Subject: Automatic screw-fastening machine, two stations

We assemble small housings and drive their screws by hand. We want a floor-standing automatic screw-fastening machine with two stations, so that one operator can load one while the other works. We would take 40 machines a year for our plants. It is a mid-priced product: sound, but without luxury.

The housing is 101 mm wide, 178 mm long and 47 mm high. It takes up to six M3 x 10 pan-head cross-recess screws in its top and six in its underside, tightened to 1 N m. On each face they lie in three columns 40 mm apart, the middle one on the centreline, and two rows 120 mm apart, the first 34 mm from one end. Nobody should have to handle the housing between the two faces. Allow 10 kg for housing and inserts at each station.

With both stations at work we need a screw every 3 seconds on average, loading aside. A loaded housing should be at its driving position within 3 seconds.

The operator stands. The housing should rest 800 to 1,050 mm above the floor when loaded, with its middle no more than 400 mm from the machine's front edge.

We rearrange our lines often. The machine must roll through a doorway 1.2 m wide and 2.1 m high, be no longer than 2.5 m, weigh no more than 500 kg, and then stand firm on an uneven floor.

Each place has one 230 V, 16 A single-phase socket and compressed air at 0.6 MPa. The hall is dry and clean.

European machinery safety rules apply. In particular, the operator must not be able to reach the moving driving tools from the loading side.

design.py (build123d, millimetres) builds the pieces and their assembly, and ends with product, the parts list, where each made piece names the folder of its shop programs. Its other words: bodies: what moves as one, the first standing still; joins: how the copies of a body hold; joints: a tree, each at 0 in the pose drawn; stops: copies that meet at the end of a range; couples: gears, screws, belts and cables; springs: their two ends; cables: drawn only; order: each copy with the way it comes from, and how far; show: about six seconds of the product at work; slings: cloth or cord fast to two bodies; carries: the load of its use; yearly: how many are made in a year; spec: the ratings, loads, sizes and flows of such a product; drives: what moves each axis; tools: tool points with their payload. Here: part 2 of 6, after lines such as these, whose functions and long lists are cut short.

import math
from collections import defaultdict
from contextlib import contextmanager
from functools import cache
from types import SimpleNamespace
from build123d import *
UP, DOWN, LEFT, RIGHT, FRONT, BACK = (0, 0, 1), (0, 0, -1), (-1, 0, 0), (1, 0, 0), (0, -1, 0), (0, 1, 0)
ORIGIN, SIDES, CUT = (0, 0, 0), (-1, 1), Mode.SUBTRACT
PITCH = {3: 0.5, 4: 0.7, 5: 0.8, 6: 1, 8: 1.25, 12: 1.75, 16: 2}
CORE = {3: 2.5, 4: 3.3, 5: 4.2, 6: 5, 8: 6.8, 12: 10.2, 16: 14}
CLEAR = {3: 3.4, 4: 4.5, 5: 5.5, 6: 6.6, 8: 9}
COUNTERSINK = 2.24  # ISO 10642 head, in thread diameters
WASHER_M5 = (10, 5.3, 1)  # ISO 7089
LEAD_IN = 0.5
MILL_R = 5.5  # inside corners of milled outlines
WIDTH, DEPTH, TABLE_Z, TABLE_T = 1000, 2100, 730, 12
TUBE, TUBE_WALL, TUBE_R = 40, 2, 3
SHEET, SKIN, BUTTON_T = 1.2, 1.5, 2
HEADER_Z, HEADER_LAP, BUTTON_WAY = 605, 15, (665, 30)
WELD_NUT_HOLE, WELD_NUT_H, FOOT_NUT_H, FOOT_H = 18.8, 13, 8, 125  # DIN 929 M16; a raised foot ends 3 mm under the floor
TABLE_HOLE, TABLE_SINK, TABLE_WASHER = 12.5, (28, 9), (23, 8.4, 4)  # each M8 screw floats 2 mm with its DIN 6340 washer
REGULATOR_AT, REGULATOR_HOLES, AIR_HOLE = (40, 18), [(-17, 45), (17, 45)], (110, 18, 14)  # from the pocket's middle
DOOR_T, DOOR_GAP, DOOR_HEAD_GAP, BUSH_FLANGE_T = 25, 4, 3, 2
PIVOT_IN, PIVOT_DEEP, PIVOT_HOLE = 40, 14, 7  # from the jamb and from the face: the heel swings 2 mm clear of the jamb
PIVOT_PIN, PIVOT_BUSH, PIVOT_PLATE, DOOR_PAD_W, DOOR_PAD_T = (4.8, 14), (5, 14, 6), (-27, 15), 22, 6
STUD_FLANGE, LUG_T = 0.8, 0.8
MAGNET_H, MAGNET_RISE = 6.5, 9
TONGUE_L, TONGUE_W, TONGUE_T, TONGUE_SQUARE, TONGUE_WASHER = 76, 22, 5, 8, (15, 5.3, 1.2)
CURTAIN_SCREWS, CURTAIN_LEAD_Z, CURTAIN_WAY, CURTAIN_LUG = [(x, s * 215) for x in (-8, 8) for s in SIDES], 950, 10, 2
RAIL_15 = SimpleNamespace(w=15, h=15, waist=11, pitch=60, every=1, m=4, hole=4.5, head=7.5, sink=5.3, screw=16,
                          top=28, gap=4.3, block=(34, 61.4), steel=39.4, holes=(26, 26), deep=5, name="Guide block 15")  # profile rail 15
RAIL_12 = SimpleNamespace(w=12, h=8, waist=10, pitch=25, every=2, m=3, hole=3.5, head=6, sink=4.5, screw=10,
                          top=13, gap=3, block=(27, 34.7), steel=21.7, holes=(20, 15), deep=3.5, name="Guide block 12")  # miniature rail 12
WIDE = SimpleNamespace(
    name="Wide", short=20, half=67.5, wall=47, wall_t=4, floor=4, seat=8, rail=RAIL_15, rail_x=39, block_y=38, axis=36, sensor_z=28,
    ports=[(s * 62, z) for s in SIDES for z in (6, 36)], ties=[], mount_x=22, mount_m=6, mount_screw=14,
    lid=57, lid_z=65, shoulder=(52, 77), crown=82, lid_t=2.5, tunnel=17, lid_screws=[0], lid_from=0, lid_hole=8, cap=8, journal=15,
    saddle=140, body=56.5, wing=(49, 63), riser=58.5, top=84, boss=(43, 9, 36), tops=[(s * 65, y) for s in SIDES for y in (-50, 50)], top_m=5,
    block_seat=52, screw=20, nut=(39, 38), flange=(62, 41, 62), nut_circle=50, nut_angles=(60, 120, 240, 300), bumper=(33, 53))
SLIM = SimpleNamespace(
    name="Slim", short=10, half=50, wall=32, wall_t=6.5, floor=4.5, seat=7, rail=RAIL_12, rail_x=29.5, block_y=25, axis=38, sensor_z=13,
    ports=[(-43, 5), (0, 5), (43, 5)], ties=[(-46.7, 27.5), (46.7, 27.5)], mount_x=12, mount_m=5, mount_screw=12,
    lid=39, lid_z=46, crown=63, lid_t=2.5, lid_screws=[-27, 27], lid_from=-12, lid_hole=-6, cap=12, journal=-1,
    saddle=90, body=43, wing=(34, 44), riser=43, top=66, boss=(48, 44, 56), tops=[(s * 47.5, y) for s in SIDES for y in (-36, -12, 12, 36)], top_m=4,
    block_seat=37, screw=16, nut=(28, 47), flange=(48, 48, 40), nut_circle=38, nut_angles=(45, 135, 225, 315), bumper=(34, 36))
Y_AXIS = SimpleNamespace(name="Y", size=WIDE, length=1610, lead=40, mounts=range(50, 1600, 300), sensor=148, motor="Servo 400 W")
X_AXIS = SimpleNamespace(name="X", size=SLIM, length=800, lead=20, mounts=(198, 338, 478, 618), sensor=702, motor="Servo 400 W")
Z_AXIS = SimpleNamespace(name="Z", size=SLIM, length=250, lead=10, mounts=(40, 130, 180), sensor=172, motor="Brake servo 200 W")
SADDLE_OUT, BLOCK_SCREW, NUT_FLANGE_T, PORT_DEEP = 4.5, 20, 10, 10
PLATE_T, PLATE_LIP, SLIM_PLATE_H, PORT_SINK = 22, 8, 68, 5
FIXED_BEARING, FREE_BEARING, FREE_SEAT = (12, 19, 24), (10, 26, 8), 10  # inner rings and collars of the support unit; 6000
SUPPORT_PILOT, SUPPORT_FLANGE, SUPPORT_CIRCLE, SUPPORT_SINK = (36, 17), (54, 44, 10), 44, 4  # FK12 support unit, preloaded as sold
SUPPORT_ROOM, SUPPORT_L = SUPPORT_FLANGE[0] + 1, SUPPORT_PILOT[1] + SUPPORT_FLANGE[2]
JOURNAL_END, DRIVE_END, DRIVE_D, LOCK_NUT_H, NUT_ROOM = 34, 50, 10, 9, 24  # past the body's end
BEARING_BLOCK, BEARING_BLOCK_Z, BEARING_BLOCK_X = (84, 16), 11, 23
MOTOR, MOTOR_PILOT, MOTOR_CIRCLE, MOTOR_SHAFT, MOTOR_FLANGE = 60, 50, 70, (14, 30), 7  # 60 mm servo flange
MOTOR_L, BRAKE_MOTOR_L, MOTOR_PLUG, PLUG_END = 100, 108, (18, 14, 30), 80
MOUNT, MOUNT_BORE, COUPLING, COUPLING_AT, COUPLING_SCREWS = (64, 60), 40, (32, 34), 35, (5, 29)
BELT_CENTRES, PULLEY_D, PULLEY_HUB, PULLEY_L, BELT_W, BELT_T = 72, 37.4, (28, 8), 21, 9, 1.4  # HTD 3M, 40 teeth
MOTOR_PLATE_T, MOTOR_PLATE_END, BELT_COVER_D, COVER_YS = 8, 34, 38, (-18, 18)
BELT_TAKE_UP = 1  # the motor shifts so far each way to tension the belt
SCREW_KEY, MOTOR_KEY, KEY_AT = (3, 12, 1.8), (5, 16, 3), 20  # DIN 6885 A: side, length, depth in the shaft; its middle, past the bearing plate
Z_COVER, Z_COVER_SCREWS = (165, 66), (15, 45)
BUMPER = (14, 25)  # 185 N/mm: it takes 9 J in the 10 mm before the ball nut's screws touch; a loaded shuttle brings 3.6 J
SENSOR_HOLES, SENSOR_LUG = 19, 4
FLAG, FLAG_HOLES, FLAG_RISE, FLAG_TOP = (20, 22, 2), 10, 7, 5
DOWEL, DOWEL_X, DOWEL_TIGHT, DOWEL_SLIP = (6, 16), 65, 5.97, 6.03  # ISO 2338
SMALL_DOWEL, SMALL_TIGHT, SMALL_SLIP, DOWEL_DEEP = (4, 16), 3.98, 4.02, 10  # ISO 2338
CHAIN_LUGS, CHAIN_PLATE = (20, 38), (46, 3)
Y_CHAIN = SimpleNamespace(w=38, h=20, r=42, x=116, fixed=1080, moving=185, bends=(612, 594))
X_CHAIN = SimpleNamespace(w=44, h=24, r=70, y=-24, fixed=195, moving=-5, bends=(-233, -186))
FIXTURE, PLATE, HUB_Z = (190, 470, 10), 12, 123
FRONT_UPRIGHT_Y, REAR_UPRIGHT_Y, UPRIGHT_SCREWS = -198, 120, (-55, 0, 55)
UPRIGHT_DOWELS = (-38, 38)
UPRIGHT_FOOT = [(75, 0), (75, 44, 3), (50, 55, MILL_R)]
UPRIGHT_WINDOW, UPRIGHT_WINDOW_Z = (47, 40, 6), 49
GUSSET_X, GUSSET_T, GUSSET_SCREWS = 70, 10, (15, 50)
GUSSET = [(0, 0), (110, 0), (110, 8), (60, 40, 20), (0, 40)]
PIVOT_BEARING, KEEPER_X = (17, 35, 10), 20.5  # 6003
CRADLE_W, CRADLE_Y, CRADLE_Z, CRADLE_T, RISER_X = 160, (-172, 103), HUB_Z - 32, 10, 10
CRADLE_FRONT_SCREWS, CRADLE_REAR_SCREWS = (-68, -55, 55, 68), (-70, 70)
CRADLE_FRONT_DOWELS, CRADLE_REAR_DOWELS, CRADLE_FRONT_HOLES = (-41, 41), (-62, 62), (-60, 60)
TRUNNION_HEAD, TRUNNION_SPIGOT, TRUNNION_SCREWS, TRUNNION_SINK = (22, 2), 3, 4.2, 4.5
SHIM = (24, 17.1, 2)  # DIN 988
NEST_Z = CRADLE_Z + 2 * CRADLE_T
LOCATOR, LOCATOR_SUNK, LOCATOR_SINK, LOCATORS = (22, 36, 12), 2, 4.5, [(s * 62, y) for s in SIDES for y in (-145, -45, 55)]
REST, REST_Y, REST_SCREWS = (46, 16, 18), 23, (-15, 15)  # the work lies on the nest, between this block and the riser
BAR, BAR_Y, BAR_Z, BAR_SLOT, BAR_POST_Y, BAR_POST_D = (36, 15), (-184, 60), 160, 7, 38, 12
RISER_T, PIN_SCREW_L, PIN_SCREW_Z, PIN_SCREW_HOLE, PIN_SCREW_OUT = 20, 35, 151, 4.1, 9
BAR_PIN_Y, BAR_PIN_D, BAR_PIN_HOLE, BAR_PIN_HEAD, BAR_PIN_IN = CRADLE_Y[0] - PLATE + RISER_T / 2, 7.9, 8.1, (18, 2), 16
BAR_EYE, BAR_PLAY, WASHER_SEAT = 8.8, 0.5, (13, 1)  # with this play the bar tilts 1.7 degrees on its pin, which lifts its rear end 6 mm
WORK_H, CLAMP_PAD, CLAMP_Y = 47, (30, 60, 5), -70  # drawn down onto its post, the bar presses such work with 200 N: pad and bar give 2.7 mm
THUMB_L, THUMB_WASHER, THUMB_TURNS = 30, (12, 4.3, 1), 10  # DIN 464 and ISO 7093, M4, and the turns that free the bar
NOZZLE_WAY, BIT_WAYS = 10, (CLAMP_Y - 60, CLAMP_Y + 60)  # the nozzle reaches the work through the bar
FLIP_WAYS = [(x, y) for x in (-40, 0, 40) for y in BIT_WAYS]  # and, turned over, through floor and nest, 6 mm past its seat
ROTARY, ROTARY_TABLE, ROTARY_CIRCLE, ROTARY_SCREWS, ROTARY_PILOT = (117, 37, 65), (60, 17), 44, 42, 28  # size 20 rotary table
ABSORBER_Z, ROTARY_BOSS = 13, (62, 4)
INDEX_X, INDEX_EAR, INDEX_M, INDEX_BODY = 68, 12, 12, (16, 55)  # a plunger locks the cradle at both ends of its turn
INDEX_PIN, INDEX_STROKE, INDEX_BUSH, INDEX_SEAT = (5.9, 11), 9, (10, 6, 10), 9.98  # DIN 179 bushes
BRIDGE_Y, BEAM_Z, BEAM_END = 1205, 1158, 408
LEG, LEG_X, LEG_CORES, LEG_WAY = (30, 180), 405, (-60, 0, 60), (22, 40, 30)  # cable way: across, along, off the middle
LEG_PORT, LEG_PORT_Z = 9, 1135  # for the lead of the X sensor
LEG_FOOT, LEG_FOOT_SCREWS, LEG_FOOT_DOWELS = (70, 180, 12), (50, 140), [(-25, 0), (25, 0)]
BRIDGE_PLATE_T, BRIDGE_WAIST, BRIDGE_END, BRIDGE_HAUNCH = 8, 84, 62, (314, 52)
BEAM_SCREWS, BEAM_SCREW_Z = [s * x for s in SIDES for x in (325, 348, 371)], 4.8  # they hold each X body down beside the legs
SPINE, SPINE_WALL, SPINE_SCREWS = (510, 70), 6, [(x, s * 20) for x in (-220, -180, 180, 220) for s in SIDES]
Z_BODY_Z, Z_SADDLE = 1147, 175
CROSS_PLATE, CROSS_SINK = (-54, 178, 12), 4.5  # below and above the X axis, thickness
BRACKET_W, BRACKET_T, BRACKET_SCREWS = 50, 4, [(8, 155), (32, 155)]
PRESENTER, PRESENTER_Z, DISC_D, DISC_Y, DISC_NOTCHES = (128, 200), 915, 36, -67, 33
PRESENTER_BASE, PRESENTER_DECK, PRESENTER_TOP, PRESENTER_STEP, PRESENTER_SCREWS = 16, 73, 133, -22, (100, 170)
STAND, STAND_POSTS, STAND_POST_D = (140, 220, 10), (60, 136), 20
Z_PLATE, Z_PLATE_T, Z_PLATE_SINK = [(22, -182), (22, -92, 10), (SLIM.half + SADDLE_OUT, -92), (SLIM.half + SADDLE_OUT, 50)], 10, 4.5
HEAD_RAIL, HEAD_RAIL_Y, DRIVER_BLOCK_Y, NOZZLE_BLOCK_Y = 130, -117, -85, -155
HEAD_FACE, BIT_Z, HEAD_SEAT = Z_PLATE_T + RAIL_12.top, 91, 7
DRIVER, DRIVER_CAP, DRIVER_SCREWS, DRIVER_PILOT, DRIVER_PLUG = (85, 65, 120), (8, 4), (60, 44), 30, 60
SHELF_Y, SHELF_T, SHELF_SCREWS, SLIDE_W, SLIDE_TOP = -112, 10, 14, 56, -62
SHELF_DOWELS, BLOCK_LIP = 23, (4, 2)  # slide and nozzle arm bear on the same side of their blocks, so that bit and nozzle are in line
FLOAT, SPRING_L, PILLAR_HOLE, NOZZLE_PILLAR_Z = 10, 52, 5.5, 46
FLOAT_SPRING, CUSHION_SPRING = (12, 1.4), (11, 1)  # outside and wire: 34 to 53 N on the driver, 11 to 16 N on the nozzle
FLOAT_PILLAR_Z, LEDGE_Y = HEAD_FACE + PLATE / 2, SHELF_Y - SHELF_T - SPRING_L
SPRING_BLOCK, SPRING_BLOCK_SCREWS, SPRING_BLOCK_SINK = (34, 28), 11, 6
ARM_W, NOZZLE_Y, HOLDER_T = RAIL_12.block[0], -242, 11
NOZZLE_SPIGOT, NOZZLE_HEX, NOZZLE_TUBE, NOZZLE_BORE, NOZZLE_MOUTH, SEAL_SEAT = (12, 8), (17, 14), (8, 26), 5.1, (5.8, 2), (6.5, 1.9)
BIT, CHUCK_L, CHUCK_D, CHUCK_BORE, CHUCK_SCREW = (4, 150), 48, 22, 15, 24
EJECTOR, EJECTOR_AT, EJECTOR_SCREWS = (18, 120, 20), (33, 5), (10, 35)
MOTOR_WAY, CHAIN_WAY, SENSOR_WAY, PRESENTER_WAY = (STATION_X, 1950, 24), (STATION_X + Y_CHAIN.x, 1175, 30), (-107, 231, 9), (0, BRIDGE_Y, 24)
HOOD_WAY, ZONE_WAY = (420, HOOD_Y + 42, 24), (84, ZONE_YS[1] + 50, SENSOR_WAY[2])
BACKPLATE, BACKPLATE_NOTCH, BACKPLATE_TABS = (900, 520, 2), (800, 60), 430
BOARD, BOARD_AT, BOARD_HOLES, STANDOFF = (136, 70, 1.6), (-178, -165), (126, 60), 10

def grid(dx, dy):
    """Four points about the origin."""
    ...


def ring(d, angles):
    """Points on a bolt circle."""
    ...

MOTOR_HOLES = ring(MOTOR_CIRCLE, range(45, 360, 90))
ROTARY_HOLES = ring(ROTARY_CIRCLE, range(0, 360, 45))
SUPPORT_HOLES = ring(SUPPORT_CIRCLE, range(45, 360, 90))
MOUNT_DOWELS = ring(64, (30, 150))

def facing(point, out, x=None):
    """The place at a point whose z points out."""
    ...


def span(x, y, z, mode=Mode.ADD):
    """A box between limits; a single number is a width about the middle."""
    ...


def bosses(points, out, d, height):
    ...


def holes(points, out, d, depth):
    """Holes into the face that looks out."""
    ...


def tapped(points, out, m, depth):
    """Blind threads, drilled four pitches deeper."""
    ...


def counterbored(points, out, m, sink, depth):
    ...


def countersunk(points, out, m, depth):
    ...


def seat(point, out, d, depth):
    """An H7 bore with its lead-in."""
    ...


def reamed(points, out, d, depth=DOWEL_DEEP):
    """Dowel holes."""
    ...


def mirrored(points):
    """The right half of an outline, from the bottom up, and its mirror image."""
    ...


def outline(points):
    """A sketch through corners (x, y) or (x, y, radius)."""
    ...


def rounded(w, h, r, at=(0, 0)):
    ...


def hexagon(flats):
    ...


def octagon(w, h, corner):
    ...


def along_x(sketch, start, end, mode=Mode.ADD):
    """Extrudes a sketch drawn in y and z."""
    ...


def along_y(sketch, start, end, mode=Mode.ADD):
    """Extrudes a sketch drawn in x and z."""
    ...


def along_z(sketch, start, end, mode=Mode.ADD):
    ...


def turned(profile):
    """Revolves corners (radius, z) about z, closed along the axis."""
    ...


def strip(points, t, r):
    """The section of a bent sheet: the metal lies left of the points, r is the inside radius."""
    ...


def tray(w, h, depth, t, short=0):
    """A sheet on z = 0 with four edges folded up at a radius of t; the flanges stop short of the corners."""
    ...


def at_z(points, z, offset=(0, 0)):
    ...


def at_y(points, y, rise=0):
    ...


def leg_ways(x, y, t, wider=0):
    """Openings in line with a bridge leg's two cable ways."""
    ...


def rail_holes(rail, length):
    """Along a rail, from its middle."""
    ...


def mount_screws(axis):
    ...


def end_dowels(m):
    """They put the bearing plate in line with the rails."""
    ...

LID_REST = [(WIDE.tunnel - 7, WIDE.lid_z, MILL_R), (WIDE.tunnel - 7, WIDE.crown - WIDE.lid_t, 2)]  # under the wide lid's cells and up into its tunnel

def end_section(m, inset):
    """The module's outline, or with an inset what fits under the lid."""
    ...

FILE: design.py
def make_bearing_block():
    m, (w, t) = WIDE, BEARING_BLOCK
    top = m.crown - m.lid_t
    with BuildPart() as block:
        along_y(outline(mirrored([(w / 2, BEARING_BLOCK_Z), (w / 2, m.lid_z), *LID_REST])), 0, t)
        seat((0, t, m.axis), BACK, FREE_BEARING[1], FREE_SEAT)
        holes([(s * BEARING_BLOCK_X, t, m.axis) for s in SIDES], BACK, 6, t)
        holes(at_y([m.bumper], t), BACK, 4, t)
        tapped([(0, m.lid_hole, top)], UP, 3, 7)
    return block.part


def make_slim_cap():
    m = SLIM
    with BuildPart() as cap:
        along_y(end_section(m, m.lid_t), -m.cap, 0)
        seat((0, 0, m.axis), BACK, FREE_BEARING[1], FREE_SEAT)
        counterbored(at_y(m.ports, -m.cap), FRONT, 4, PORT_SINK, m.cap)
        holes(at_y([m.bumper], 0), BACK, 4, m.cap)
        tapped([(x, m.lid_hole, m.crown - m.lid_t) for x in m.lid_screws], UP, 3, 7)
    return cap.part


def bearing_plate(m):
    with BuildPart() as plate:
        along_y(end_section(m, m.lid_t), 0, PLATE_LIP)
        along_y(end_section(m, 0), PLATE_LIP, PLATE_T)
        holes([(0, PLATE_T, m.axis)], BACK, SUPPORT_ROOM, PLATE_T - SUPPORT_PILOT[1])
        seat((0, SUPPORT_PILOT[1], m.axis), BACK, *SUPPORT_PILOT)
        tapped(at_y(SUPPORT_HOLES, SUPPORT_PILOT[1], m.axis), BACK, 4, 11.5)
        reamed(at_y(end_dowels(m), 0), FRONT, SMALL_TIGHT)
        reamed(at_y(MOUNT_DOWELS, PLATE_T, m.axis), BACK, SMALL_TIGHT)
        if m.ties:
            holes(at_y(m.ties, PLATE_T), BACK, CLEAR[3], PLATE_T)
        counterbored(at_y(m.ports, PLATE_T), BACK, 4, PORT_SINK, PLATE_T)
        tapped(at_y(MOTOR_HOLES, PLATE_T, m.axis), BACK, 5, 9)
        tapped(at_y([m.bumper], 0), FRONT, 4, 6.5)
        tapped([(x, PLATE_LIP / 2, m.crown - m.lid_t) for x in m.lid_screws], UP, 3, 7)
    return plate.part


def make_wide_bearing_plate():
    return bearing_plate(WIDE)


def make_slim_bearing_plate():
    return bearing_plate(SLIM)


def block_screws(m):
    return [(x + dx, y + dy) for x, y in grid(2 * m.rail_x, 2 * m.block_y) for dx, dy in grid(*m.rail.holes)]


def flag_screws(m, out=0):
    return [(-m.half - SADDLE_OUT - out, s * FLAG_HOLES / 2, m.wing[0] + FLAG_RISE) for s in SIDES]


def saddle(m):
    """Sits on four blocks, holds the ball nut, and reaches through the side slots and round the lid."""
    side, base, end = m.half + SADDLE_OUT, m.seat + m.rail.top, m.saddle / 2
    with BuildPart() as part:
        along_y(outline(mirrored([(m.body, base), (m.body, m.wing[0]), (side, m.wing[0]), (side, m.top), (m.riser, m.top), (m.riser, m.wing[1])])), -end, end)
        span(m.boss[0], m.saddle, m.boss[1:])
        holes([(0, end, m.axis)], BACK, m.screw + 2, m.saddle)
        seat((0, end, m.axis), BACK, m.nut[0], m.nut[1] + 1)
        tapped(at_y(ring(m.nut_circle, m.nut_angles), end, m.axis), BACK, 5, 11)
        counterbored(at_z(block_screws(m), m.top), UP, m.rail.m, m.top - m.block_seat, m.top - base)
        tapped(at_z(m.tops, m.top), UP, m.top_m, 12)
        tapped(flag_screws(m), LEFT, 3, 7)
        if m is WIDE:
            for s in SIDES:
                seat((s * DOWEL_X, 0, m.top), UP, DOWEL_TIGHT, DOWEL[1] / 2 + 2)
    return part.part


def make_wide_saddle():
    return saddle(WIDE)


def make_slim_saddle():
    return saddle(SLIM)


def make_motor_mount():
    w, h = MOUNT
    with BuildPart() as mount:
        along_z(rounded(w, MOTOR, 3), 0, h)
        holes([(0, 0, h)], UP, MOUNT_BORE, h)
        seat((0, 0, h), UP, MOTOR_PILOT, 4)
        holes([ORIGIN], DOWN, SUPPORT_ROOM, SUPPORT_L - PLATE_T + 1)
        reamed(at_z(MOUNT_DOWELS, 0), DOWN, SMALL_SLIP)
        holes(at_z(MOTOR_HOLES, h), UP, CLEAR[5], h)
        holes([(10, MOTOR / 2, COUPLING_AT - PLATE_T + z) for z in COUPLING_SCREWS], BACK, 7, MOTOR / 2 - 10)  # for the key of the coupling
        for s in SIDES:
            tapped([(s * w / 2, 0, z) for z in Z_COVER_SCREWS], (s, 0, 0), 3, 6)
    return mount.part


def make_motor_plate():
    t = MOTOR_PLATE_T
    with BuildPart() as plate:
        along_z(rounded(MOUNT[0], BELT_CENTRES + 2 * MOTOR_PLATE_END, 3), 0, t)
        holes([(0, BELT_CENTRES / 2, t)], UP, SUPPORT_ROOM, t)
        holes(at_z(MOTOR_HOLES, t, (0, BELT_CENTRES / 2)), UP, CLEAR[5], t)
        holes([(0, -BELT_CENTRES / 2, 0)], DOWN, MOTOR_PILOT + 3 * BELT_TAKE_UP, t)
        holes(at_z(MOTOR_HOLES, t, (0, -BELT_CENTRES / 2)), UP, CLEAR[5] + 2 * BELT_TAKE_UP, t)
        for s in SIDES:
            tapped([(s * MOUNT[0] / 2, y, t / 2) for y in COVER_YS], (s, 0, 0), 3, 6)
    return plate.part


def make_belt_cover():
    w = MOUNT[0] + 2 * SHEET
    with BuildPart() as cover:
        tray(w, BELT_CENTRES + 2 * MOTOR_PLATE_END + 3 * SHEET, BELT_COVER_D, SHEET)
        holes([(w / 2, y, BELT_COVER_D - MOTOR_PLATE_T / 2) for y in COVER_YS], RIGHT, CLEAR[3], w)
    return cover.part


def make_z_cover():
    x, y = MOUNT[0] / 2 + SHEET, MOTOR / 2 + 2 * SHEET
    with BuildPart() as cover:
        along_z(strip([(x, y - Z_COVER[1]), (x, y), (-x, y), (-x, y - Z_COVER[1])], SHEET, SHEET), 1, Z_COVER[0])
        holes([(x, 0, z) for z in Z_COVER_SCREWS], RIGHT, CLEAR[3], 2 * x)
    return cover.part


def make_sensor_flag():
    with BuildPart() as flag:
        along_z(rounded(*FLAG[:2], 1, (0, FLAG_TOP - FLAG[1] / 2)), 0, FLAG[2])
        holes([(s * FLAG_HOLES / 2, 0, FLAG[2]) for s in SIDES], UP, CLEAR[3], FLAG[2])
    return flag.part


# ---------------------------------------------------------------- bridge and presenter stands

LEG_H = BEAM_Z - BRIDGE_PLATE_T - TABLE_Z - LEG_FOOT[2]


def make_bridge_leg():
    w, d = LEG
    with BuildPart() as leg:
        with BuildSketch():
            RectangleRounded(w, d, 2)
            with Locations(*((0, s * LEG_WAY[2]) for s in SIDES)):
                RectangleRounded(*LEG_WAY[:2], 3, mode=CUT)
            with Locations(*((0, s * (d / 2 - 13)) for s in SIDES)):
                RectangleRounded(LEG_WAY[0], 18, 3, mode=CUT)
            with Locations(*((s * w / 2, y) for s in SIDES for y in LEG_CORES)):  # T-slots
                Rectangle(6, 6.2, mode=CUT)
            with Locations(*((s * (w / 2 - 5), y) for s in SIDES for y in LEG_CORES)):
                RectangleRounded(5.5, 10, 1, mode=CUT)
        extrude(amount=LEG_H)
        tapped([(0, y, LEG_H) for y in LEG_CORES], UP, 8, 21)
        tapped([(0, y, 0) for y in LEG_CORES], DOWN, 8, 21)
        holes([(-w / 2, LEG_WAY[2], LEG_PORT_Z - TABLE_Z - LEG_FOOT[2])], LEFT, LEG_PORT, w / 2)
    return leg.part


def make_leg_foot():
    w, d, t = LEG_FOOT
    with BuildPart() as foot:
        along_z(rounded(w, d, 3), 0, t)
        holes(at_z(grid(*LEG_FOOT_SCREWS), t), UP, CLEAR[8], t)
        reamed(at_z(LEG_FOOT_DOWELS, 0), DOWN, DOWEL_SLIP, t)
        countersunk([(0, y, 0) for y in LEG_CORES], DOWN, 8, t)
        leg_ways(0, 0, t)
    return foot.part


BEAM_HOLES = [(x, s * (SPINE[1] / 2 + BEAM_SCREW_Z)) for x in BEAM_SCREWS for s in SIDES]


def make_bridge_plate():
    x, y, t = LEG_X + LEG[0] / 2, LEG[1] / 2, BRIDGE_PLATE_T
    end = [(x, y, 2), (x - LEG[0], y), (x - BRIDGE_END, y - 25, 3), (x - BRIDGE_END, BRIDGE_HAUNCH[1], 4), (*BRIDGE_HAUNCH, 3), (BRIDGE_HAUNCH[0], BRIDGE_WAIST / 2, 4)]
    with BuildPart() as plate:
        along_z(outline(mirrored([(p[0], -p[1], *p[2:]) for p in reversed(end)] + end)), 0, t)
        holes(at_z(SPINE_SCREWS, t), UP, CLEAR[6], t)
        holes(at_z(BEAM_HOLES, t), UP, CLEAR[5], t)
        for s in SIDES:
            countersunk([(s * LEG_X, y, t) for y in LEG_CORES], UP, 8, t)
            leg_ways(s * (LEG_X - 5), 0, t, 10)
    return plate.part


def make_spine():
    (length, w), h, t = SPINE, 2 * SLIM.half, SPINE_WALL
    with BuildPart() as spine:
        span(length, w, h)
        span(length, w - 2 * t, h - 2 * t, CUT)
        holes(at_z(SPINE_SCREWS, -h / 2), DOWN, 6, t)
        for s in SIDES:
            holes([(s * (BEAM_END - y), -s * w / 2, z) for z, y in mount_screws(X_AXIS)], (0, -s, 0), SLIM.mount_m, t)
            holes([(s * (X_CHAIN.fixed + x), s * X_CHAIN.y, h / 2) for x in CHAIN_LUGS], UP, 4, t)
    return spine.part


X_AXIS_Z = BEAM_Z + SLIM.half


def make_cross_plate():
    low, high, t = CROSS_PLATE
    with BuildPart() as plate:
        span(2 * SLIM.half, (low, high), (0, t))
        counterbored([(y, x, t) for x, y in SLIM.tops], UP, SLIM.top_m, CROSS_SINK, t)
        holes(at_z(mount_screws(Z_AXIS), t, (0, Z_BODY_Z - X_AXIS_Z)), UP, SLIM.mount_m, t)
        holes(at_z(BRACKET_SCREWS, t), UP, 4, t)
    return plate.part


BRACKET_TOP, BRACKET_REACH = SLIM.half + 2 * X_CHAIN.r, SPINE[1] / 2 + SLIM.top + X_CHAIN.y


def make_x_chain_bracket():
    with BuildPart() as bracket:
        section = [(BRACKET_TOP, -BRACKET_REACH - X_CHAIN.w / 2), (BRACKET_TOP, 0), (BRACKET_SCREWS[0][1] - 10, 0)]
        along_x(strip(section, BRACKET_T, BRACKET_T + 1), X_CHAIN.moving, X_CHAIN.moving + BRACKET_W)
        holes(at_z(BRACKET_SCREWS, 0), UP, CLEAR[4], BRACKET_T)
        holes([(X_CHAIN.moving + x, BRACKET_TOP, -BRACKET_REACH) for x in CHAIN_LUGS], BACK, 4, BRACKET_T)
    return bracket.part


STAND_POST_L = PRESENTER_Z - STAND[2] - TABLE_Z


def make_stand_post():
    with BuildPart() as post:
        bosses([ORIGIN], UP, STAND_POST_D, STAND_POST_L)
        chamfer(post.edges().filter_by(GeomType.CIRCLE), LEAD_IN)
        tapped([(0, 0, STAND_POST_L)], UP, 8, 17)
        tapped([ORIGIN], DOWN, 8, 17)
    return post.part


def make_stand_plate():
    w, d, t = STAND
    with BuildPart() as plate:
        along_z(rounded(w, d, 3), 0, t)
        countersunk(at_z(grid(*STAND_POSTS), t), UP, 8, t)
        holes(at_z(grid(*PRESENTER_SCREWS), t), UP, CLEAR[5], t)  # wide, to set the presenter under the bit
    return plate.part


# ---------------------------------------------------------------- driving head

HEAD_RAIL_SCREWS = [(0, HEAD_RAIL_Y + y) for y in rail_holes(RAIL_12, HEAD_RAIL)]
SPRING_BLOCK_Y = SLIDE_TOP + SPRING_L + SHELF_T / 2


def make_z_plate():
    t = Z_PLATE_T
    with BuildPart() as plate:
        along_z(outline(mirrored(Z_PLATE)), 0, t)
        counterbored(at_z(SLIM.tops, t), UP, SLIM.top_m, Z_PLATE_SINK, t)
        holes(at_z(HEAD_RAIL_SCREWS, t) + at_z([(0, y) for y in EJECTOR_SCREWS], t, EJECTOR_AT), UP, 3, t)
        holes([(s * SPRING_BLOCK_SCREWS, SPRING_BLOCK_Y, t) for s in SIDES], UP, 4, t)
    return plate.part


def make_driver_slide():
    ends = (SHELF_Y - DRIVER_BLOCK_Y, SLIDE_TOP - DRIVER_BLOCK_Y)
    with BuildPart() as slide:
        span(SLIDE_W, ends, (0, PLATE))
        span((RAIL_12.block[0] / 2, SLIDE_W / 2), ends, (-BLOCK_LIP[1], 0))
        reamed([(s * SHELF_DOWELS, ends[0], PLATE / 2) for s in SIDES], FRONT, SMALL_TIGHT)
        counterbored(at_z(grid(*RAIL_12.holes), PLATE), UP, 3, PLATE - HEAD_SEAT, PLATE)
        tapped([(s * SHELF_SCREWS, ends[0], PLATE / 2) for s in SIDES], FRONT, 4, 11)
        tapped([(0, ends[1], PLATE / 2)], BACK, 5, 10)
    return slide.part


def make_driver_shelf():
    """About the bit, its top on z = 0, the slide toward +y."""
    with BuildPart() as shelf:
        along_z(outline(mirrored([(DRIVER[0] / 2, -DRIVER[1] / 2, 3), (DRIVER[0] / 2, BIT_Z - HEAD_FACE, 3)])), -SHELF_T, 0)
        seat(ORIGIN, UP, DRIVER_PILOT, SHELF_T)
        counterbored(at_z(grid(*DRIVER_SCREWS) + SHELF_HOLES, -SHELF_T), DOWN, 4, 4, SHELF_T)
        holes([(0, BIT_Z - NOZZLE_PILLAR_Z, 0)], UP, PILLAR_HOLE, SHELF_T)
        reamed([(s * SHELF_DOWELS, BIT_Z - FLOAT_PILLAR_Z, 0) for s in SIDES], UP, SMALL_SLIP, SHELF_T)
    return shelf.part


SHELF_HOLES = [(s * SHELF_SCREWS, BIT_Z - FLOAT_PILLAR_Z) for s in SIDES]


def make_spring_block():
    w, h = SPRING_BLOCK
    with BuildPart() as block:
        span(w, SHELF_T, (0, h))
        counterbored([(s * SPRING_BLOCK_SCREWS, 0, h) for s in SIDES], UP, 4, SPRING_BLOCK_SINK, h)
        holes([(0, SHELF_T / 2, FLOAT_PILLAR_Z - Z_PLATE_T)], BACK, PILLAR_HOLE, SHELF_T)
    return block.part


def stud(m, length, z=0, way=-1):
    """Corners of a threaded end, from its chamfered tip through a relief to the shoulder at z."""
    root, relief = CORE[m] / 2 - 0.15, 2 * PITCH[m]
    return [(r, z + way * s) for r, s in ((root, length), (m / 2, length - m / 2 + root), (m / 2, relief), (root, relief), (root, 0))]


PILLAR_STUD, PILLAR_TOP, PILLAR_THREAD = 8, SPRING_L + SHELF_T + 8, 9
PILLAR = [*stud(5, PILLAR_STUD), (4, 0), (4, SPRING_L - FLOAT), (2.5, SPRING_L - FLOAT), (2.5, PILLAR_TOP - 0.6), (1.9, PILLAR_TOP)]


def make_guide_pillar():
    with BuildPart() as pillar:
        turned(PILLAR)
        holes([(4, 0, SPRING_L / 2)], RIGHT, 3.2, 8)  # for a tommy bar
    return pillar.part


def make_nozzle_arm():
    back, top, end = HEAD_FACE + 10, NOZZLE_Y + HOLDER_T, BIT_Z + HOLDER_T
    with BuildPart() as arm:
        along_x(outline([(NOZZLE_BLOCK_Y + 15, HEAD_FACE), (NOZZLE_BLOCK_Y + 15, back), (LEDGE_Y, back, MILL_R), (LEDGE_Y, 56), (LEDGE_Y - 12, 58), (top, 76, MILL_R),
                         (top, end), (NOZZLE_Y, end), (NOZZLE_Y, 66, 4), (LEDGE_Y - 12, 42, MILL_R), (LEDGE_Y - 12, HEAD_FACE)]), -ARM_W / 2, ARM_W / 2)
        span((ARM_W / 2, ARM_W / 2 + BLOCK_LIP[0]), (LEDGE_Y - 12, NOZZLE_BLOCK_Y + 15), (HEAD_FACE - BLOCK_LIP[1], back))
        counterbored(at_z(grid(*RAIL_12.holes), back, (0, NOZZLE_BLOCK_Y)), UP, 3, back - HEAD_FACE - HEAD_SEAT, back - HEAD_FACE)
        tapped([(0, LEDGE_Y, NOZZLE_PILLAR_Z)], BACK, 5, 9)
        holes([(0, NOZZLE_Y, BIT_Z)], FRONT, BIT[0] + 0.5, HOLDER_T)
        seat((0, NOZZLE_Y, BIT_Z), FRONT, *NOZZLE_SPIGOT)
        holes([(0, NOZZLE_Y + NOZZLE_SPIGOT[1] / 2, end)], UP, 3, HOLDER_T - 3)
    return arm.part


NOZZLE_TIP = -NOZZLE_HEX[1] - NOZZLE_TUBE[1]
NOZZLE_SHANK = NOZZLE_SPIGOT[0] - 0.04


def make_nozzle():
    top, r = NOZZLE_SPIGOT[1] - 0.1, NOZZLE_SHANK / 2
    with BuildPart() as nozzle:
        along_z(Rot(0, 0, 90) * hexagon(NOZZLE_HEX[0]), -NOZZLE_HEX[1], 0)
        turned([(r, 0), (r, top - LEAD_IN), (r - LEAD_IN, top)])
        bosses([(0, 0, NOZZLE_TIP)], UP, *NOZZLE_TUBE)
        holes([(0, 0, top)], UP, NOZZLE_BORE, top - NOZZLE_TIP)
        holes([(0, 0, top)], UP, *SEAL_SEAT)
        holes([(0, 0, NOZZLE_TIP)], DOWN, *NOZZLE_MOUTH)  # takes an M3 pan head
        holes([(0, NOZZLE_HEX[0] / 2, -NOZZLE_HEX[1] / 2)], BACK, 5, 4)
        holes([(0, NOZZLE_HEX[0] / 2, -NOZZLE_HEX[1] / 2)], BACK, CORE[5], NOZZLE_HEX[0] / 2)
    return nozzle.part


# ---------------------------------------------------------------- fixture

GUSSET_Y = FRONT_UPRIGHT_Y + PLATE
FOOT_SCREWS = [(x, y + PLATE / 2) for x in UPRIGHT_SCREWS for y in (FRONT_UPRIGHT_Y, REAR_UPRIGHT_Y)] + [(s * GUSSET_X, GUSSET_Y + y) for s in SIDES for y in GUSSET_SCREWS]
FOOT_DOWELS = [(x, y + PLATE / 2) for x in UPRIGHT_DOWELS for y in (FRONT_UPRIGHT_Y, REAR_UPRIGHT_Y)]
LINK_X, LINK_Y = 80, Y_CHAIN.moving + sum(CHAIN_LUGS) / 2


def make_fixture_plate():
    w, d, t = FIXTURE
    with BuildPart() as plate:
        along_z(rounded(w, d, 2), -t, 0)
        counterbored(at_z(WIDE.tops, 0), UP, WIDE.top_m, PORT_SINK, t)
        counterbored(at_z(FOOT_SCREWS, -t), DOWN, 5, PORT_SINK, t)
        reamed(at_z(FOOT_DOWELS, 0), UP, SMALL_TIGHT, t)
        holes([(s * LINK_X, Y_CHAIN.moving + y, 0) for s in SIDES for y in CHAIN_LUGS], UP, 4, t)
        for s in SIDES:
            seat((s * DOWEL_X, 0, -t), DOWN, DOWEL_SLIP, t)
    return plate.part


def make_y_chain_bracket():
    reach, pitch = Y_CHAIN.x - LINK_X, CHAIN_LUGS[1] - CHAIN_LUGS[0]
    with BuildPart() as bracket:
        along_z(rounded(reach + Y_CHAIN.w, 40, 3, (reach / 2, 0)), -BRACKET_T, 0)
        holes([(0, s * pitch / 2, 0) for s in SIDES], UP, CLEAR[4], BRACKET_T)
        holes([(reach, s * pitch / 2, 0) for s in SIDES], UP, 4, BRACKET_T)
    return bracket.part


def upright(head):
    along_y(outline(mirrored(UPRIGHT_FOOT + head)), 0, PLATE)
    along_y(rounded(*UPRIGHT_WINDOW, (0, UPRIGHT_WINDOW_Z)), 0, PLATE, CUT)
    tapped([(x, PLATE / 2, 0) for x in UPRIGHT_SCREWS], DOWN, 5, 13)
    reamed([(x, PLATE / 2, 0) for x in UPRIGHT_DOWELS], DOWN, SMALL_SLIP)


def make_front_upright():
    with BuildPart() as part:
        upright([(50, 77, MILL_R), (78, 77), (78, 89), (30, 89, MILL_R), (30, 145, 15)])
        holes([(0, 0, HUB_Z)], FRONT, PIVOT_BEARING[1] - 5, PLATE)
        seat((0, 0, HUB_Z), FRONT, *PIVOT_BEARING[1:])
        holes([(s * KEEPER_X, 0, HUB_Z) for s in SIDES], FRONT, 4, PLATE)
    return part.part

def make_rear_upright():
    side = ROTARY[0] / 2
    with BuildPart() as part:
        upright([(50, 77, MILL_R), (side, 87, 3), (side, 161, 2)])
        ear = [(side - 1, 2 * INDEX_EAR), (side, 2 * INDEX_EAR), (side, INDEX_EAR, MILL_R), (INDEX_X + INDEX_EAR, INDEX_EAR, 8)]
        along_y(outline([(x, HUB_Z + s * z, *r) for s in SIDES for x, z, *r in ear[::-s]]), 0, PLATE)
        holes([(INDEX_X, 0, HUB_Z)], FRONT, INDEX_M, PLATE)
        seat((0, PLATE, HUB_Z), BACK, ROTARY_BOSS[0], PLATE)
        holes([(s * ROTARY_SCREWS, 0, HUB_Z) for s in SIDES], FRONT, 6, PLATE)
    return part.part


def make_gusset():
    with BuildPart() as gusset:
        along_x(outline(GUSSET), -GUSSET_T / 2, GUSSET_T / 2)
        tapped([(0, y, 0) for y in GUSSET_SCREWS], DOWN, 5, 13)
    return gusset.part


def cradle_screws(xs, y):
    return [(x, y, CRADLE_Z + CRADLE_T / 2) for x in xs]


def make_cradle_front():
    pin, top = RISER_T / 2 - PLATE, HUB_Z + 12
    with BuildPart() as plate:
        along_y(outline(mirrored([(CRADLE_W / 2, CRADLE_Z), (CRADLE_W / 2, top, 5), (48, top, 10), (38, top - 4, 10), (RISER_X, top - 4, MILL_R), (RISER_X, BAR_Z)])), -PLATE, 0)
        span(2 * RISER_X, (0, RISER_T - PLATE), (NEST_Z + 1, BAR_Z))  # the work's front stop
        seat((0, -PLATE, HUB_Z), FRONT, PIVOT_BEARING[0], TRUNNION_SPIGOT)
        holes([(s * TRUNNION_SCREWS, -PLATE, HUB_Z) for s in SIDES], FRONT, 3, RISER_T)
        counterbored(cradle_screws(CRADLE_FRONT_SCREWS, -PLATE), FRONT, 4, PORT_SINK, PLATE)
        reamed(cradle_screws(CRADLE_FRONT_DOWELS, 0), BACK, SMALL_SLIP, PLATE)
        holes([(x, -PLATE, HUB_Z + 4) for x in CRADLE_FRONT_HOLES], FRONT, 4, PLATE)  # for the stops of other work
        holes([(0, pin, BAR_Z)], UP, BAR_PIN_HOLE, BAR_PIN_IN + 2)
        holes([(RISER_X, pin, PIN_SCREW_Z)], RIGHT, PIN_SCREW_HOLE, 2 * RISER_X)
    return plate.part


def make_cradle_rear():
    with BuildPart() as plate:
        along_y(outline(mirrored([(76, CRADLE_Z), (76, HUB_Z + 36, 42)])), 0, PLATE)
        seat((0, PLATE, HUB_Z), BACK, ROTARY_PILOT, PLATE)
        counterbored(at_y(ROTARY_HOLES, 0, HUB_Z), FRONT, 4, 4, PLATE)
        counterbored(cradle_screws(CRADLE_REAR_SCREWS, PLATE), BACK, 4, PORT_SINK, PLATE)
        reamed(cradle_screws(CRADLE_REAR_DOWELS, PLATE), BACK, SMALL_SLIP, PLATE)
        reamed([(s * INDEX_X, PLATE, HUB_Z) for s in SIDES], BACK, INDEX_SEAT, PLATE)
    return plate.part


NEST_SCREWS, NEST_SCREW_RISE = LOCATORS + [(x, REST_Y) for x in REST_SCREWS], LOCATOR[2] - LOCATOR_SUNK - LOCATOR_SINK


def make_cradle_floor():
    with BuildPart() as floor:
        span(CRADLE_W, CRADLE_Y, (0, CRADLE_T))
        holes(at_z(NEST_SCREWS, CRADLE_T), UP, 4, CRADLE_T)
        holes([(0, BAR_POST_Y, CRADLE_T)], UP, CLEAR[5], CRADLE_T)
        holes(at_z(FLIP_WAYS, CRADLE_T), UP, NOZZLE_WAY, CRADLE_T)
        reamed([(x, CRADLE_Y[0], CRADLE_T / 2) for x in CRADLE_FRONT_DOWELS], FRONT, SMALL_TIGHT)
        reamed([(x, CRADLE_Y[1], CRADLE_T / 2) for x in CRADLE_REAR_DOWELS], BACK, SMALL_TIGHT)
        tapped([(x, CRADLE_Y[0], CRADLE_T / 2) for x in CRADLE_FRONT_SCREWS], FRONT, 4, PORT_DEEP)
        tapped([(x, CRADLE_Y[1], CRADLE_T / 2) for x in CRADLE_REAR_SCREWS], BACK, 4, PORT_DEEP)
    return floor.part


def make_nest():
    with BuildPart() as nest:
        span(CRADLE_W, (CRADLE_Y[0] + 0.5, CRADLE_Y[1] - 0.5), (-CRADLE_T, 0))
        for at in LOCATORS:
            along_z(rounded(LOCATOR[0] + 0.2, LOCATOR[1] + 0.2, MILL_R, at), -LOCATOR_SUNK, 0, CUT)
        holes(at_z(NEST_SCREWS, 0), UP, CLEAR[4], CRADLE_T)
        holes([(0, BAR_POST_Y, 0)], UP, BAR_POST_D + 1, CRADLE_T)
        holes(at_z(FLIP_WAYS, 0), UP, NOZZLE_WAY, CRADLE_T)
    return nest.part


def make_locator():
    w, d, h = LOCATOR
    with BuildPart() as locator:
        along_z(rounded(w, d, MILL_R), 0, h)
        counterbored([(0, 0, h)], UP, 4, LOCATOR_SINK, h)
    return locator.part


def make_rest_block():
    with BuildPart() as block:
        along_z(rounded(*REST[:2], 4), 0, REST[2])
        counterbored([(x, 0, REST[2]) for x in REST_SCREWS], UP, 4, REST[2] - NEST_SCREW_RISE, REST[2])
    return block.part


def make_clamp_pad():
    with BuildPart() as pad:
        along_z(rounded(*CLAMP_PAD[:2], 4), -CLAMP_PAD[2], 0)
    return pad.part


TRUNNION_L = CRADLE_Y[0] - PLATE + TRUNNION_SPIGOT - FRONT_UPRIGHT_Y - 0.5  # short of its seat's floor, so that the head clamps ring and shims
TRUNNION_R = PIVOT_BEARING[0] / 2 - 0.01
TRUNNION = [(TRUNNION_R - LEAD_IN, -TRUNNION_L), (TRUNNION_R, LEAD_IN - TRUNNION_L), (TRUNNION_R, 0), (TRUNNION_HEAD[0] / 2, 0), (TRUNNION_HEAD[0] / 2, TRUNNION_HEAD[1])]


def make_trunnion():
    with BuildPart() as trunnion:
        turned(TRUNNION)
        counterbored([(s * TRUNNION_SCREWS, 0, TRUNNION_HEAD[1]) for s in SIDES], UP, 3, TRUNNION_SINK, TRUNNION_L + TRUNNION_HEAD[1])
    return trunnion.part


def make_hold_down_bar():
    """A strap clamp: it swings in over the work about its pin, and the thumb screw draws it down; the washer, in its seat, locks it."""
    with BuildPart() as bar:
        along_z(rounded(BAR[0], BAR_Y[1] - BAR_Y[0], 4, (0, sum(BAR_Y) / 2)), 0, BAR[1])
        with BuildSketch():
            with Locations((BAR[0] / 2 - 2, BAR_POST_Y)):  # the slot ends on the thumb screw's shank
                SlotOverall(BAR[0], BAR_SLOT)
        extrude(amount=BAR[1], mode=CUT)
        holes([(0, BAR_POST_Y, BAR[1])], UP, *WASHER_SEAT)
        holes([(0, BAR_PIN_Y, BAR[1])], UP, BAR_EYE, BAR[1])
        span(BAR[0], (BAR_Y[0], BAR_PIN_Y), (0, BAR_PLAY), CUT)  # it rocks on this edge
        holes([(0, y, BAR[1]) for y in BIT_WAYS], UP, NOZZLE_WAY, BAR[1])
    return bar.part


BAR_POST_H = BAR_Z - CRADLE_Z - CRADLE_T
BAR_PIN_L, BAR_PIN_Z = BAR_PLAY + BAR[1] + BAR_PIN_IN, BAR_Z + BAR[1] + BAR_PLAY
BAR_PIN = [(BAR_PIN_D / 2 - 1, -BAR_PIN_L), (BAR_PIN_D / 2, 1 - BAR_PIN_L), (BAR_PIN_D / 2, 0), (BAR_PIN_HEAD[0] / 2, 0), (BAR_PIN_HEAD[0] / 2, BAR_PIN_HEAD[1])]


def make_bar_post():
    with BuildPart() as post:
        bosses([ORIGIN], UP, BAR_POST_D, BAR_POST_H)
        chamfer(post.edges().filter_by(GeomType.CIRCLE), LEAD_IN)
        tapped([(0, 0, BAR_POST_H)], UP, 4, THUMB_L - BAR[1] + 2)
        tapped([ORIGIN], DOWN, 5, 9)
    return post.part


def make_bar_pin():
    with BuildPart() as pin:
        turned(BAR_PIN)
        holes([(BAR_PIN_D / 2, 0, PIN_SCREW_Z - BAR_PIN_Z)], RIGHT, PIN_SCREW_HOLE, BAR_PIN_D)
    return pin.part


# ---------------------------------------------------------------- standard parts

def screw(m, length, head, key, socket):
    """The head's profile over a chamfered shank, with a hexagon socket."""
    with BuildPart() as part:
        turned([(0.4 * m, -length), (m / 2, 0.1 * m - length), *head])
        along_z(hexagon(key), head[-1][1] - socket, head[-1][1], CUT)
    return part.part


def make_cap_screw(m, length):
    r = {3: 5.5, 4: 7, 5: 8.5, 6: 10, 8: 13}[m] / 2
    return screw(m, length, [(m / 2, 0), (r, 0), (r, m)], {3: 2.5, 4: 3, 5: 4, 6: 5, 8: 6}[m], m / 2)


def make_button_screw(m, length):
    r = {3: 5.7, 4: 7.6, 5: 9.5, 6: 10.5, 8: 14}[m] / 2
    return screw(m, length, [(m / 2, 0), (r, 0), (r, 0.1 * m), (0.8 * r, 0.38 * m), (0.5 * r, 0.55 * m)], {3: 2, 4: 2.5, 5: 3, 6: 4, 8: 5}[m], 0.35 * m)


def make_countersunk_screw(m, length):
    return screw(m, length, [(m / 2, (1 - COUNTERSINK) * m / 2), (COUNTERSINK * m / 2, 0)], 0.625 * m, 0.4 * m)


def make_tapping_screw(d, length):
    r, h = 0.95 * d, 0.83 * d
    return round_part([(0.1 * d, -length), (d / 2, 0.8 * d - length), (d / 2, 0), (r, 0), (r, 0.58 * h), (0.65 * r, h)])


def make_set_screw(m, length):
    return screw(m, length, [(m / 2, 0)], m / 2, m / 2)


def make_pivot_screw():
    d, length = PIVOT_PIN
    return screw(d, DOOR_PAD_T + length, [(d / 2, -DOOR_PAD_T), (3, -DOOR_PAD_T), (3, 0), (5, 0), (5, 6)], 5, 3)


def sleeve(outer, bore, height):
    with BuildPart() as part:
        bosses([ORIGIN], UP, outer, height)
        holes([ORIGIN], DOWN, bore, height)
    return part.part


def round_part(profile, bore=0):
    with BuildPart() as part:
        turned(profile)
        if bore:
            Hole(bore / 2)
    return part.part


def nut(flats, bore, height):
    with BuildPart() as part:
        along_z(hexagon(flats), 0, height)
        Hole(bore / 2)
    return part.part


def make_nut_m4():
    return nut(7, 4, 3.2)


def make_locking_nut_m3():
    return nut(5.5, 3, 4)


def make_locking_nut_m4():
    return nut(7, 4, 5)


def make_flange_nut():
    with BuildPart() as part:
        add(nut(8, 5, 5))
        add(sleeve(11.8, 5, 1))
    return part.part


def make_shim_ring():
    return sleeve(*SHIM)


def make_thumb_washer():
    return sleeve(*THUMB_WASHER)


def make_tongue_washer():
    return sleeve(*TONGUE_WASHER)


def make_table_washer():
    return sleeve(*TABLE_WASHER)


def make_washer_m5():
    return sleeve(*WASHER_M5)


def parallel_key(side, length, _):
    with BuildPart() as key:
        with BuildSketch():
            SlotOverall(length, side)
        extrude(amount=side)
    return key.part


def make_screw_key():
    return parallel_key(*SCREW_KEY)


def make_motor_key():
    return parallel_key(*MOTOR_KEY)


def key_place(key, shaft, z, out):
    """The floor of a keyway in a shaft along z."""
    return facing(Vector(out) * (shaft / 2 - key[2]) + (0, 0, z), out, UP)


SCREW_KEYWAY = key_place(SCREW_KEY, DRIVE_D, X_AXIS.length + PLATE_T + KEY_AT, LEFT)
MOTOR_KEYWAY = key_place(MOTOR_KEY, MOTOR_SHAFT[0], KEY_AT, RIGHT)


def make_pillar_nut():
    return nut(8, 5, 6.2)


def make_foot_nut():
    return nut(24, 16, FOOT_NUT_H)


def make_panel_nut():
    return nut(26, 22, 5)


def make_gland_nut():
    return nut(24, 20, 5)


def make_socket_nut():
    return nut(19, 16, 3)


def make_standoff():
    with BuildPart() as standoff:
        along_z(hexagon(5.5), 0, STANDOFF)
        bosses([ORIGIN], DOWN, 3, 6)
        holes([(0, 0, STANDOFF)], UP, 3, 7)
    return standoff.part


def make_weld_nut():
    with BuildPart() as part:
        along_z(hexagon(24), 0, WELD_NUT_H)
        bosses([ORIGIN], DOWN, WELD_NUT_HOLE - 0.1, 1.8)
        Hole(8)
    return part.part


def make_door_bush():
    bore, flange, length = PIVOT_BUSH
    r = PIVOT_HOLE / 2
    return round_part([(r - 0.2, -length), (r + 0.4, -TUBE_WALL), (r, -TUBE_WALL), (r, 0), (flange / 2, 0), (flange / 2, BUSH_FLANGE_T)], bore)


def grommet(hole, bore, t):
    r, lip = hole / 2, 1.5
    return round_part([(r + lip, -lip, 1), (r + lip, 0), (r, 0), (r, t), (r + lip, t), (r + lip, t + lip, 1)], bore)


def make_curtain_grommet():
    return grommet(CURTAIN_WAY, 7, SKIN)


def make_air_grommet():
    return grommet(AIR_HOLE[2], 11, SHEET)


def make_button_grommet():
    return grommet(BUTTON_WAY[1], 25, SHEET)


def make_leg_grommet():
    return grommet(LEG_PORT, 6, (LEG[0] - LEG_WAY[0]) / 2)


def make_table_grommet():
    return grommet(HOOD_WAY[2], 20, TABLE_T)


def make_chain_grommet():
    return grommet(CHAIN_WAY[2], 26, TABLE_T)


def make_sensor_grommet():
    return grommet(SENSOR_WAY[2], 6, TABLE_T)


def make_edge_trim():
    """On an edge at y = 0 of a sheet that lies under z = 0."""
    t, end = BACKPLATE[2], BACKPLATE_NOTCH[0] / 2 - 10
    with BuildPart() as trim:
        along_x(rounded(9, t + 3, 1, (-3, -t / 2)), -end, end)
        span(2 * end, (-9, 0), (-t, 0), CUT)
    return trim.part


def make_earth_stud():
    return make_weld_stud()


def make_earth_lug():
    with BuildPart() as lug:
        along_z(rounded(8, 16, 3.9, (0, 4)), 0, LUG_T)
        bosses([(0, 8, 2.6)], BACK, 5, 10)
        holes([ORIGIN], DOWN, 4.3, LUG_T)
    return lug.part


def make_weld_stud():
    return round_part([(6, 0), (6, STUD_FLANGE), (2, STUD_FLANGE), (2, 10)])


def dowel(d, length):
    return round_part([(d / 2 - 0.5, 0), (d / 2, 0.8), (d / 2, length - 0.8), (d / 2 - 0.5, length)])


def make_dowel():
    return dowel(*DOWEL)


def make_small_dowel():
    return dowel(*SMALL_DOWEL)


def make_index_bush():
    return sleeve(*INDEX_BUSH)


def make_thumb_screw():
    return round_part([(1.6, -THUMB_L), (2, 0.4 - THUMB_L), (2, 0), (4, 0), (4, 6), (8, 6), (8, 9.5)])


def make_door_magnet():
    return round_part([(2, -6), (2, 0), (8, 0), (8, MAGNET_H)])


def make_bumper():
    return round_part([(2, -5), (2, 0), (BUMPER[0] / 2, 0), (BUMPER[0] / 2, BUMPER[1], 2)])


def coil_spring(outer, wire):
    return sleeve(outer, outer - 2 * wire, SPRING_L)


def make_float_spring():
    return coil_spring(*FLOAT_SPRING)


def make_cushion_spring():
    return coil_spring(*CUSHION_SPRING)


def make_bit_seal():
    with BuildPart() as seal:
        Torus(2.75, 0.75)
    return seal.part


def inner_ring(bore, outer, width):
    return sleeve(bore + 0.32 * (outer - bore), bore, width)


def outer_ring(bore, outer, width):
    with BuildPart() as part:
        add(sleeve(outer, bore + 0.32 * (outer - bore) + 0.1, width))
        holes([ORIGIN], DOWN, outer - 0.3 * (outer - bore), 0.4)  # the seals lie below the rings
        holes([(0, 0, width)], UP, outer - 0.3 * (outer - bore), 0.4)
    return part.part


def make_fixed_bearing_inner():
    bore, collar, length = FIXED_BEARING
    return sleeve(collar, bore, length)


def make_fixed_bearing_outer():
    """The support unit's housing, with the outer rings and the lid that clamps them."""
    d, flats, t = SUPPORT_FLANGE
    with BuildPart() as housing:
        bosses([ORIGIN], UP, SUPPORT_PILOT[0] - 0.02, SUPPORT_PILOT[1])
        with BuildSketch(Plane.XY.offset(SUPPORT_PILOT[1])):
            Circle(d / 2)
            Rectangle(flats, flats, mode=Mode.INTERSECT)
        extrude(amount=t)
        Hole(FIXED_BEARING[1] / 2 + 0.05)
        holes([(0, 0, SUPPORT_L)], UP, NUT_ROOM, SUPPORT_L - FIXED_BEARING[2] + 1)
        counterbored(at_z(SUPPORT_HOLES, SUPPORT_L), UP, 4, SUPPORT_SINK, t)
    return housing.part


def make_free_bearing_inner():
    return inner_ring(*FREE_BEARING)


def make_free_bearing_outer():
    return outer_ring(*FREE_BEARING)


def make_pivot_bearing_inner():
    return inner_ring(*PIVOT_BEARING)


def make_pivot_bearing_outer():
    return outer_ring(*PIVOT_BEARING)


# ---------------------------------------------------------------- bought drive parts

def rail_section(rail, play=0):
    w, n, h = rail.w / 2 + play, rail.waist / 2 + play, rail.h
    return outline(mirrored([(w, 0), (w, 0.45 * h), (n, 0.58 * h), (n, 0.68 * h), (w, 0.8 * h), (w, h + play)]))


def profile_rail(rail, length):
    with BuildPart() as part:
        along_y(rail_section(rail), -length / 2, length / 2)
        with Locations(*((0, y, rail.h) for y in rail_holes(rail, length))):
            CounterBoreHole(rail.hole / 2, rail.head / 2, rail.sink)
    return part.part


def make_y_rail():
    return profile_rail(RAIL_15, Y_AXIS.length - 2 * WIDE.short)


def make_x_rail():
    return profile_rail(RAIL_12, X_AXIS.length - 2 * SLIM.short)


def make_z_rail():
    return profile_rail(RAIL_12, Z_AXIS.length - 2 * SLIM.short)


def make_head_rail():
    return profile_rail(RAIL_12, HEAD_RAIL)


def guide_block(rail):
    with BuildPart() as block:
        span(rail.block[0], rail.steel, (rail.gap, rail.top))
        span(rail.block[0] - 1, rail.block[1], (rail.gap, rail.top - 0.6))  # end caps and wipers
        along_y(rail_section(rail, 0.1), -rail.block[1], rail.block[1], CUT)
        holes(at_z(grid(*rail.holes), rail.top), UP, rail.m, rail.deep)
    return block.part


def make_guide_block_15():
    return guide_block(RAIL_15)


def make_guide_block_12():
    return guide_block(RAIL_12)


def ball_screw(axis):
    """Along z, from the module body's free end; the ball track is drawn plain."""
    m, end = axis.size, axis.length
    free, fixed, tip = FREE_BEARING[0] / 2 + 0.004, FIXED_BEARING[0] / 2, m.journal - FREE_BEARING[2]  # ground to k5 and h5
    return round_part([(free - LEAD_IN, tip), (free, tip + LEAD_IN), (free, m.journal), (m.screw / 2 - 1, m.journal), (m.screw / 2, m.journal + 1),
                       (m.screw / 2, end), (fixed, end), (fixed, end + JOURNAL_END), (DRIVE_D / 2, end + JOURNAL_END),
                       (DRIVE_D / 2, end + DRIVE_END - LEAD_IN), (DRIVE_D / 2 - LEAD_IN, end + DRIVE_END)])


def make_y_ball_screw():
    return ball_screw(Y_AXIS)


def make_x_ball_screw():
    with BuildPart() as shaft:
        add(ball_screw(X_AXIS))
        add(SCREW_KEYWAY * make_screw_key(), mode=CUT)
    return shaft.part


def make_z_ball_screw():
    return ball_screw(Z_AXIS)


def ball_nut(m):
    with BuildPart() as part:
        with BuildSketch():
            Circle(m.flange[0] / 2)
            Rectangle(*(size + (size == m.flange[0]) for size in m.flange[1:]), mode=Mode.INTERSECT)
        extrude(amount=NUT_FLANGE_T)
        bosses([ORIGIN], DOWN, m.nut[0] - 0.02, m.nut[1])
        Hole(m.screw / 2 + 0.05)
        holes(at_z(ring(m.nut_circle, m.nut_angles), NUT_FLANGE_T), UP, CLEAR[5], NUT_FLANGE_T)
    return part.part


def make_y_ball_nut():
    return ball_nut(WIDE)


def make_x_ball_nut():
    return ball_nut(SLIM)


def make_z_ball_nut():
    return ball_nut(SLIM)


def make_lock_nut():
    with BuildPart() as part:
        bosses([ORIGIN], UP, 16.5, 2)
        along_z(hexagon(17), 2, LOCK_NUT_H)
        Hole(FIXED_BEARING[0] / 2)
    return part.part


def make_coupling():
    d, length = COUPLING
    with BuildPart() as part:
        turned([(d / 2, 0), (d / 2, 12), (d / 2 - 3, 12), (d / 2 - 3, length - 12), (d / 2, length - 12), (d / 2, length)])
        Hole(DRIVE_D / 2)
        holes([(0, 0, length)], UP, MOTOR_SHAFT[0], length / 2 + 1)
        for z in COUPLING_SCREWS:  # slit hubs with their clamp screws
            span((0, d), 1, (z - 5, z + 5), CUT)
            holes([(10, d / 2, z)], BACK, 6, 10)
    return part.part


def servo_case(length):
    with BuildPart() as case:
        along_z(rounded(MOTOR, MOTOR, 4), -MOTOR_FLANGE, 0)
        along_z(octagon(MOTOR, MOTOR, 18), 10 - length, -MOTOR_FLANGE)
        bosses([(0, 0, -length)], UP, 54, 10)  # encoder cap
        bosses([ORIGIN], UP, MOTOR_PILOT - 0.02, 3)
        span(MOTOR_PLUG[0], (MOTOR / 2, MOTOR / 2 + MOTOR_PLUG[1]), (-PLUG_END, MOTOR_PLUG[2] - PLUG_END))  # keyed plug for power, encoder and brake
        holes(at_z(MOTOR_HOLES, 0), UP, CLEAR[5], MOTOR_FLANGE)
        holes([(0, 0, 3)], UP, MOTOR_SHAFT[0] + 0.1, 43.1)
    return case.part


def servo_shaft():
    r, length = MOTOR_SHAFT[0] / 2, MOTOR_SHAFT[1]
    return round_part([(r, -40), (r, length - LEAD_IN), (r - LEAD_IN, length)])


def make_servo_400_w_case():
    return servo_case(MOTOR_L)


def make_servo_400_w_shaft():
    with BuildPart() as shaft:
        add(servo_shaft())
        add(MOTOR_KEYWAY * make_motor_key(), mode=CUT)
    return shaft.part


def make_brake_servo_200_w_case():
    return servo_case(BRAKE_MOTOR_L)


def make_brake_servo_200_w_shaft():
    return servo_shaft()


PULLEY_SCREWS = (RIGHT, BACK)


def pulley(bore, key):
    (hub, h), r = PULLEY_HUB, PULLEY_D / 2
    with BuildPart() as part:
        turned([(hub / 2, 0), (hub / 2, h), (r + 3, h), (r + 3, h + 1), (r, h + 1), (r, PULLEY_L - 1), (r + 3, PULLEY_L - 1), (r + 3, PULLEY_L)])
        holes(at_z(ring(PULLEY_D - 0.5, range(0, 360, 9)), PULLEY_L - 1), UP, 1.8, PULLEY_L - h - 2)
        Hole(bore / 2)
        span((0, key[2] - key[0] - bore / 2 - 0.2), key[0], (0, PULLEY_L), CUT)
        for out in PULLEY_SCREWS:
            holes([Vector(out) * hub / 2 + (0, 0, h / 2)], out, 4, hub / 2)
    return part.part


def make_screw_pulley():
    return pulley(DRIVE_D, SCREW_KEY)


def make_motor_pulley():
    return pulley(MOTOR_SHAFT[0], MOTOR_KEY)


def make_belt():
    with BuildPart() as belt:
        with BuildSketch():
            SlotCenterToCenter(BELT_CENTRES, PULLEY_D + 2 * BELT_T, rotation=90)
            SlotCenterToCenter(BELT_CENTRES, PULLEY_D + 0.04, rotation=90, mode=CUT)
        extrude(amount=BELT_W / 2, both=True)
    return belt.part


def make_home_sensor():
    """Its back on z = 0, the slot opening toward +y."""
    with BuildPart() as sensor:
        span(26, 7, (0, SENSOR_LUG))
        span(12, (-3.5, 18.5), (0, 12))
        span(12, (9.5, 18.5), (3, 8), CUT)
        holes([(s * SENSOR_HOLES / 2, 0, SENSOR_LUG) for s in SIDES], UP, 3.2, SENSOR_LUG)
    return sensor.part


ZONE_OUT = SADDLE_OUT + 1.5
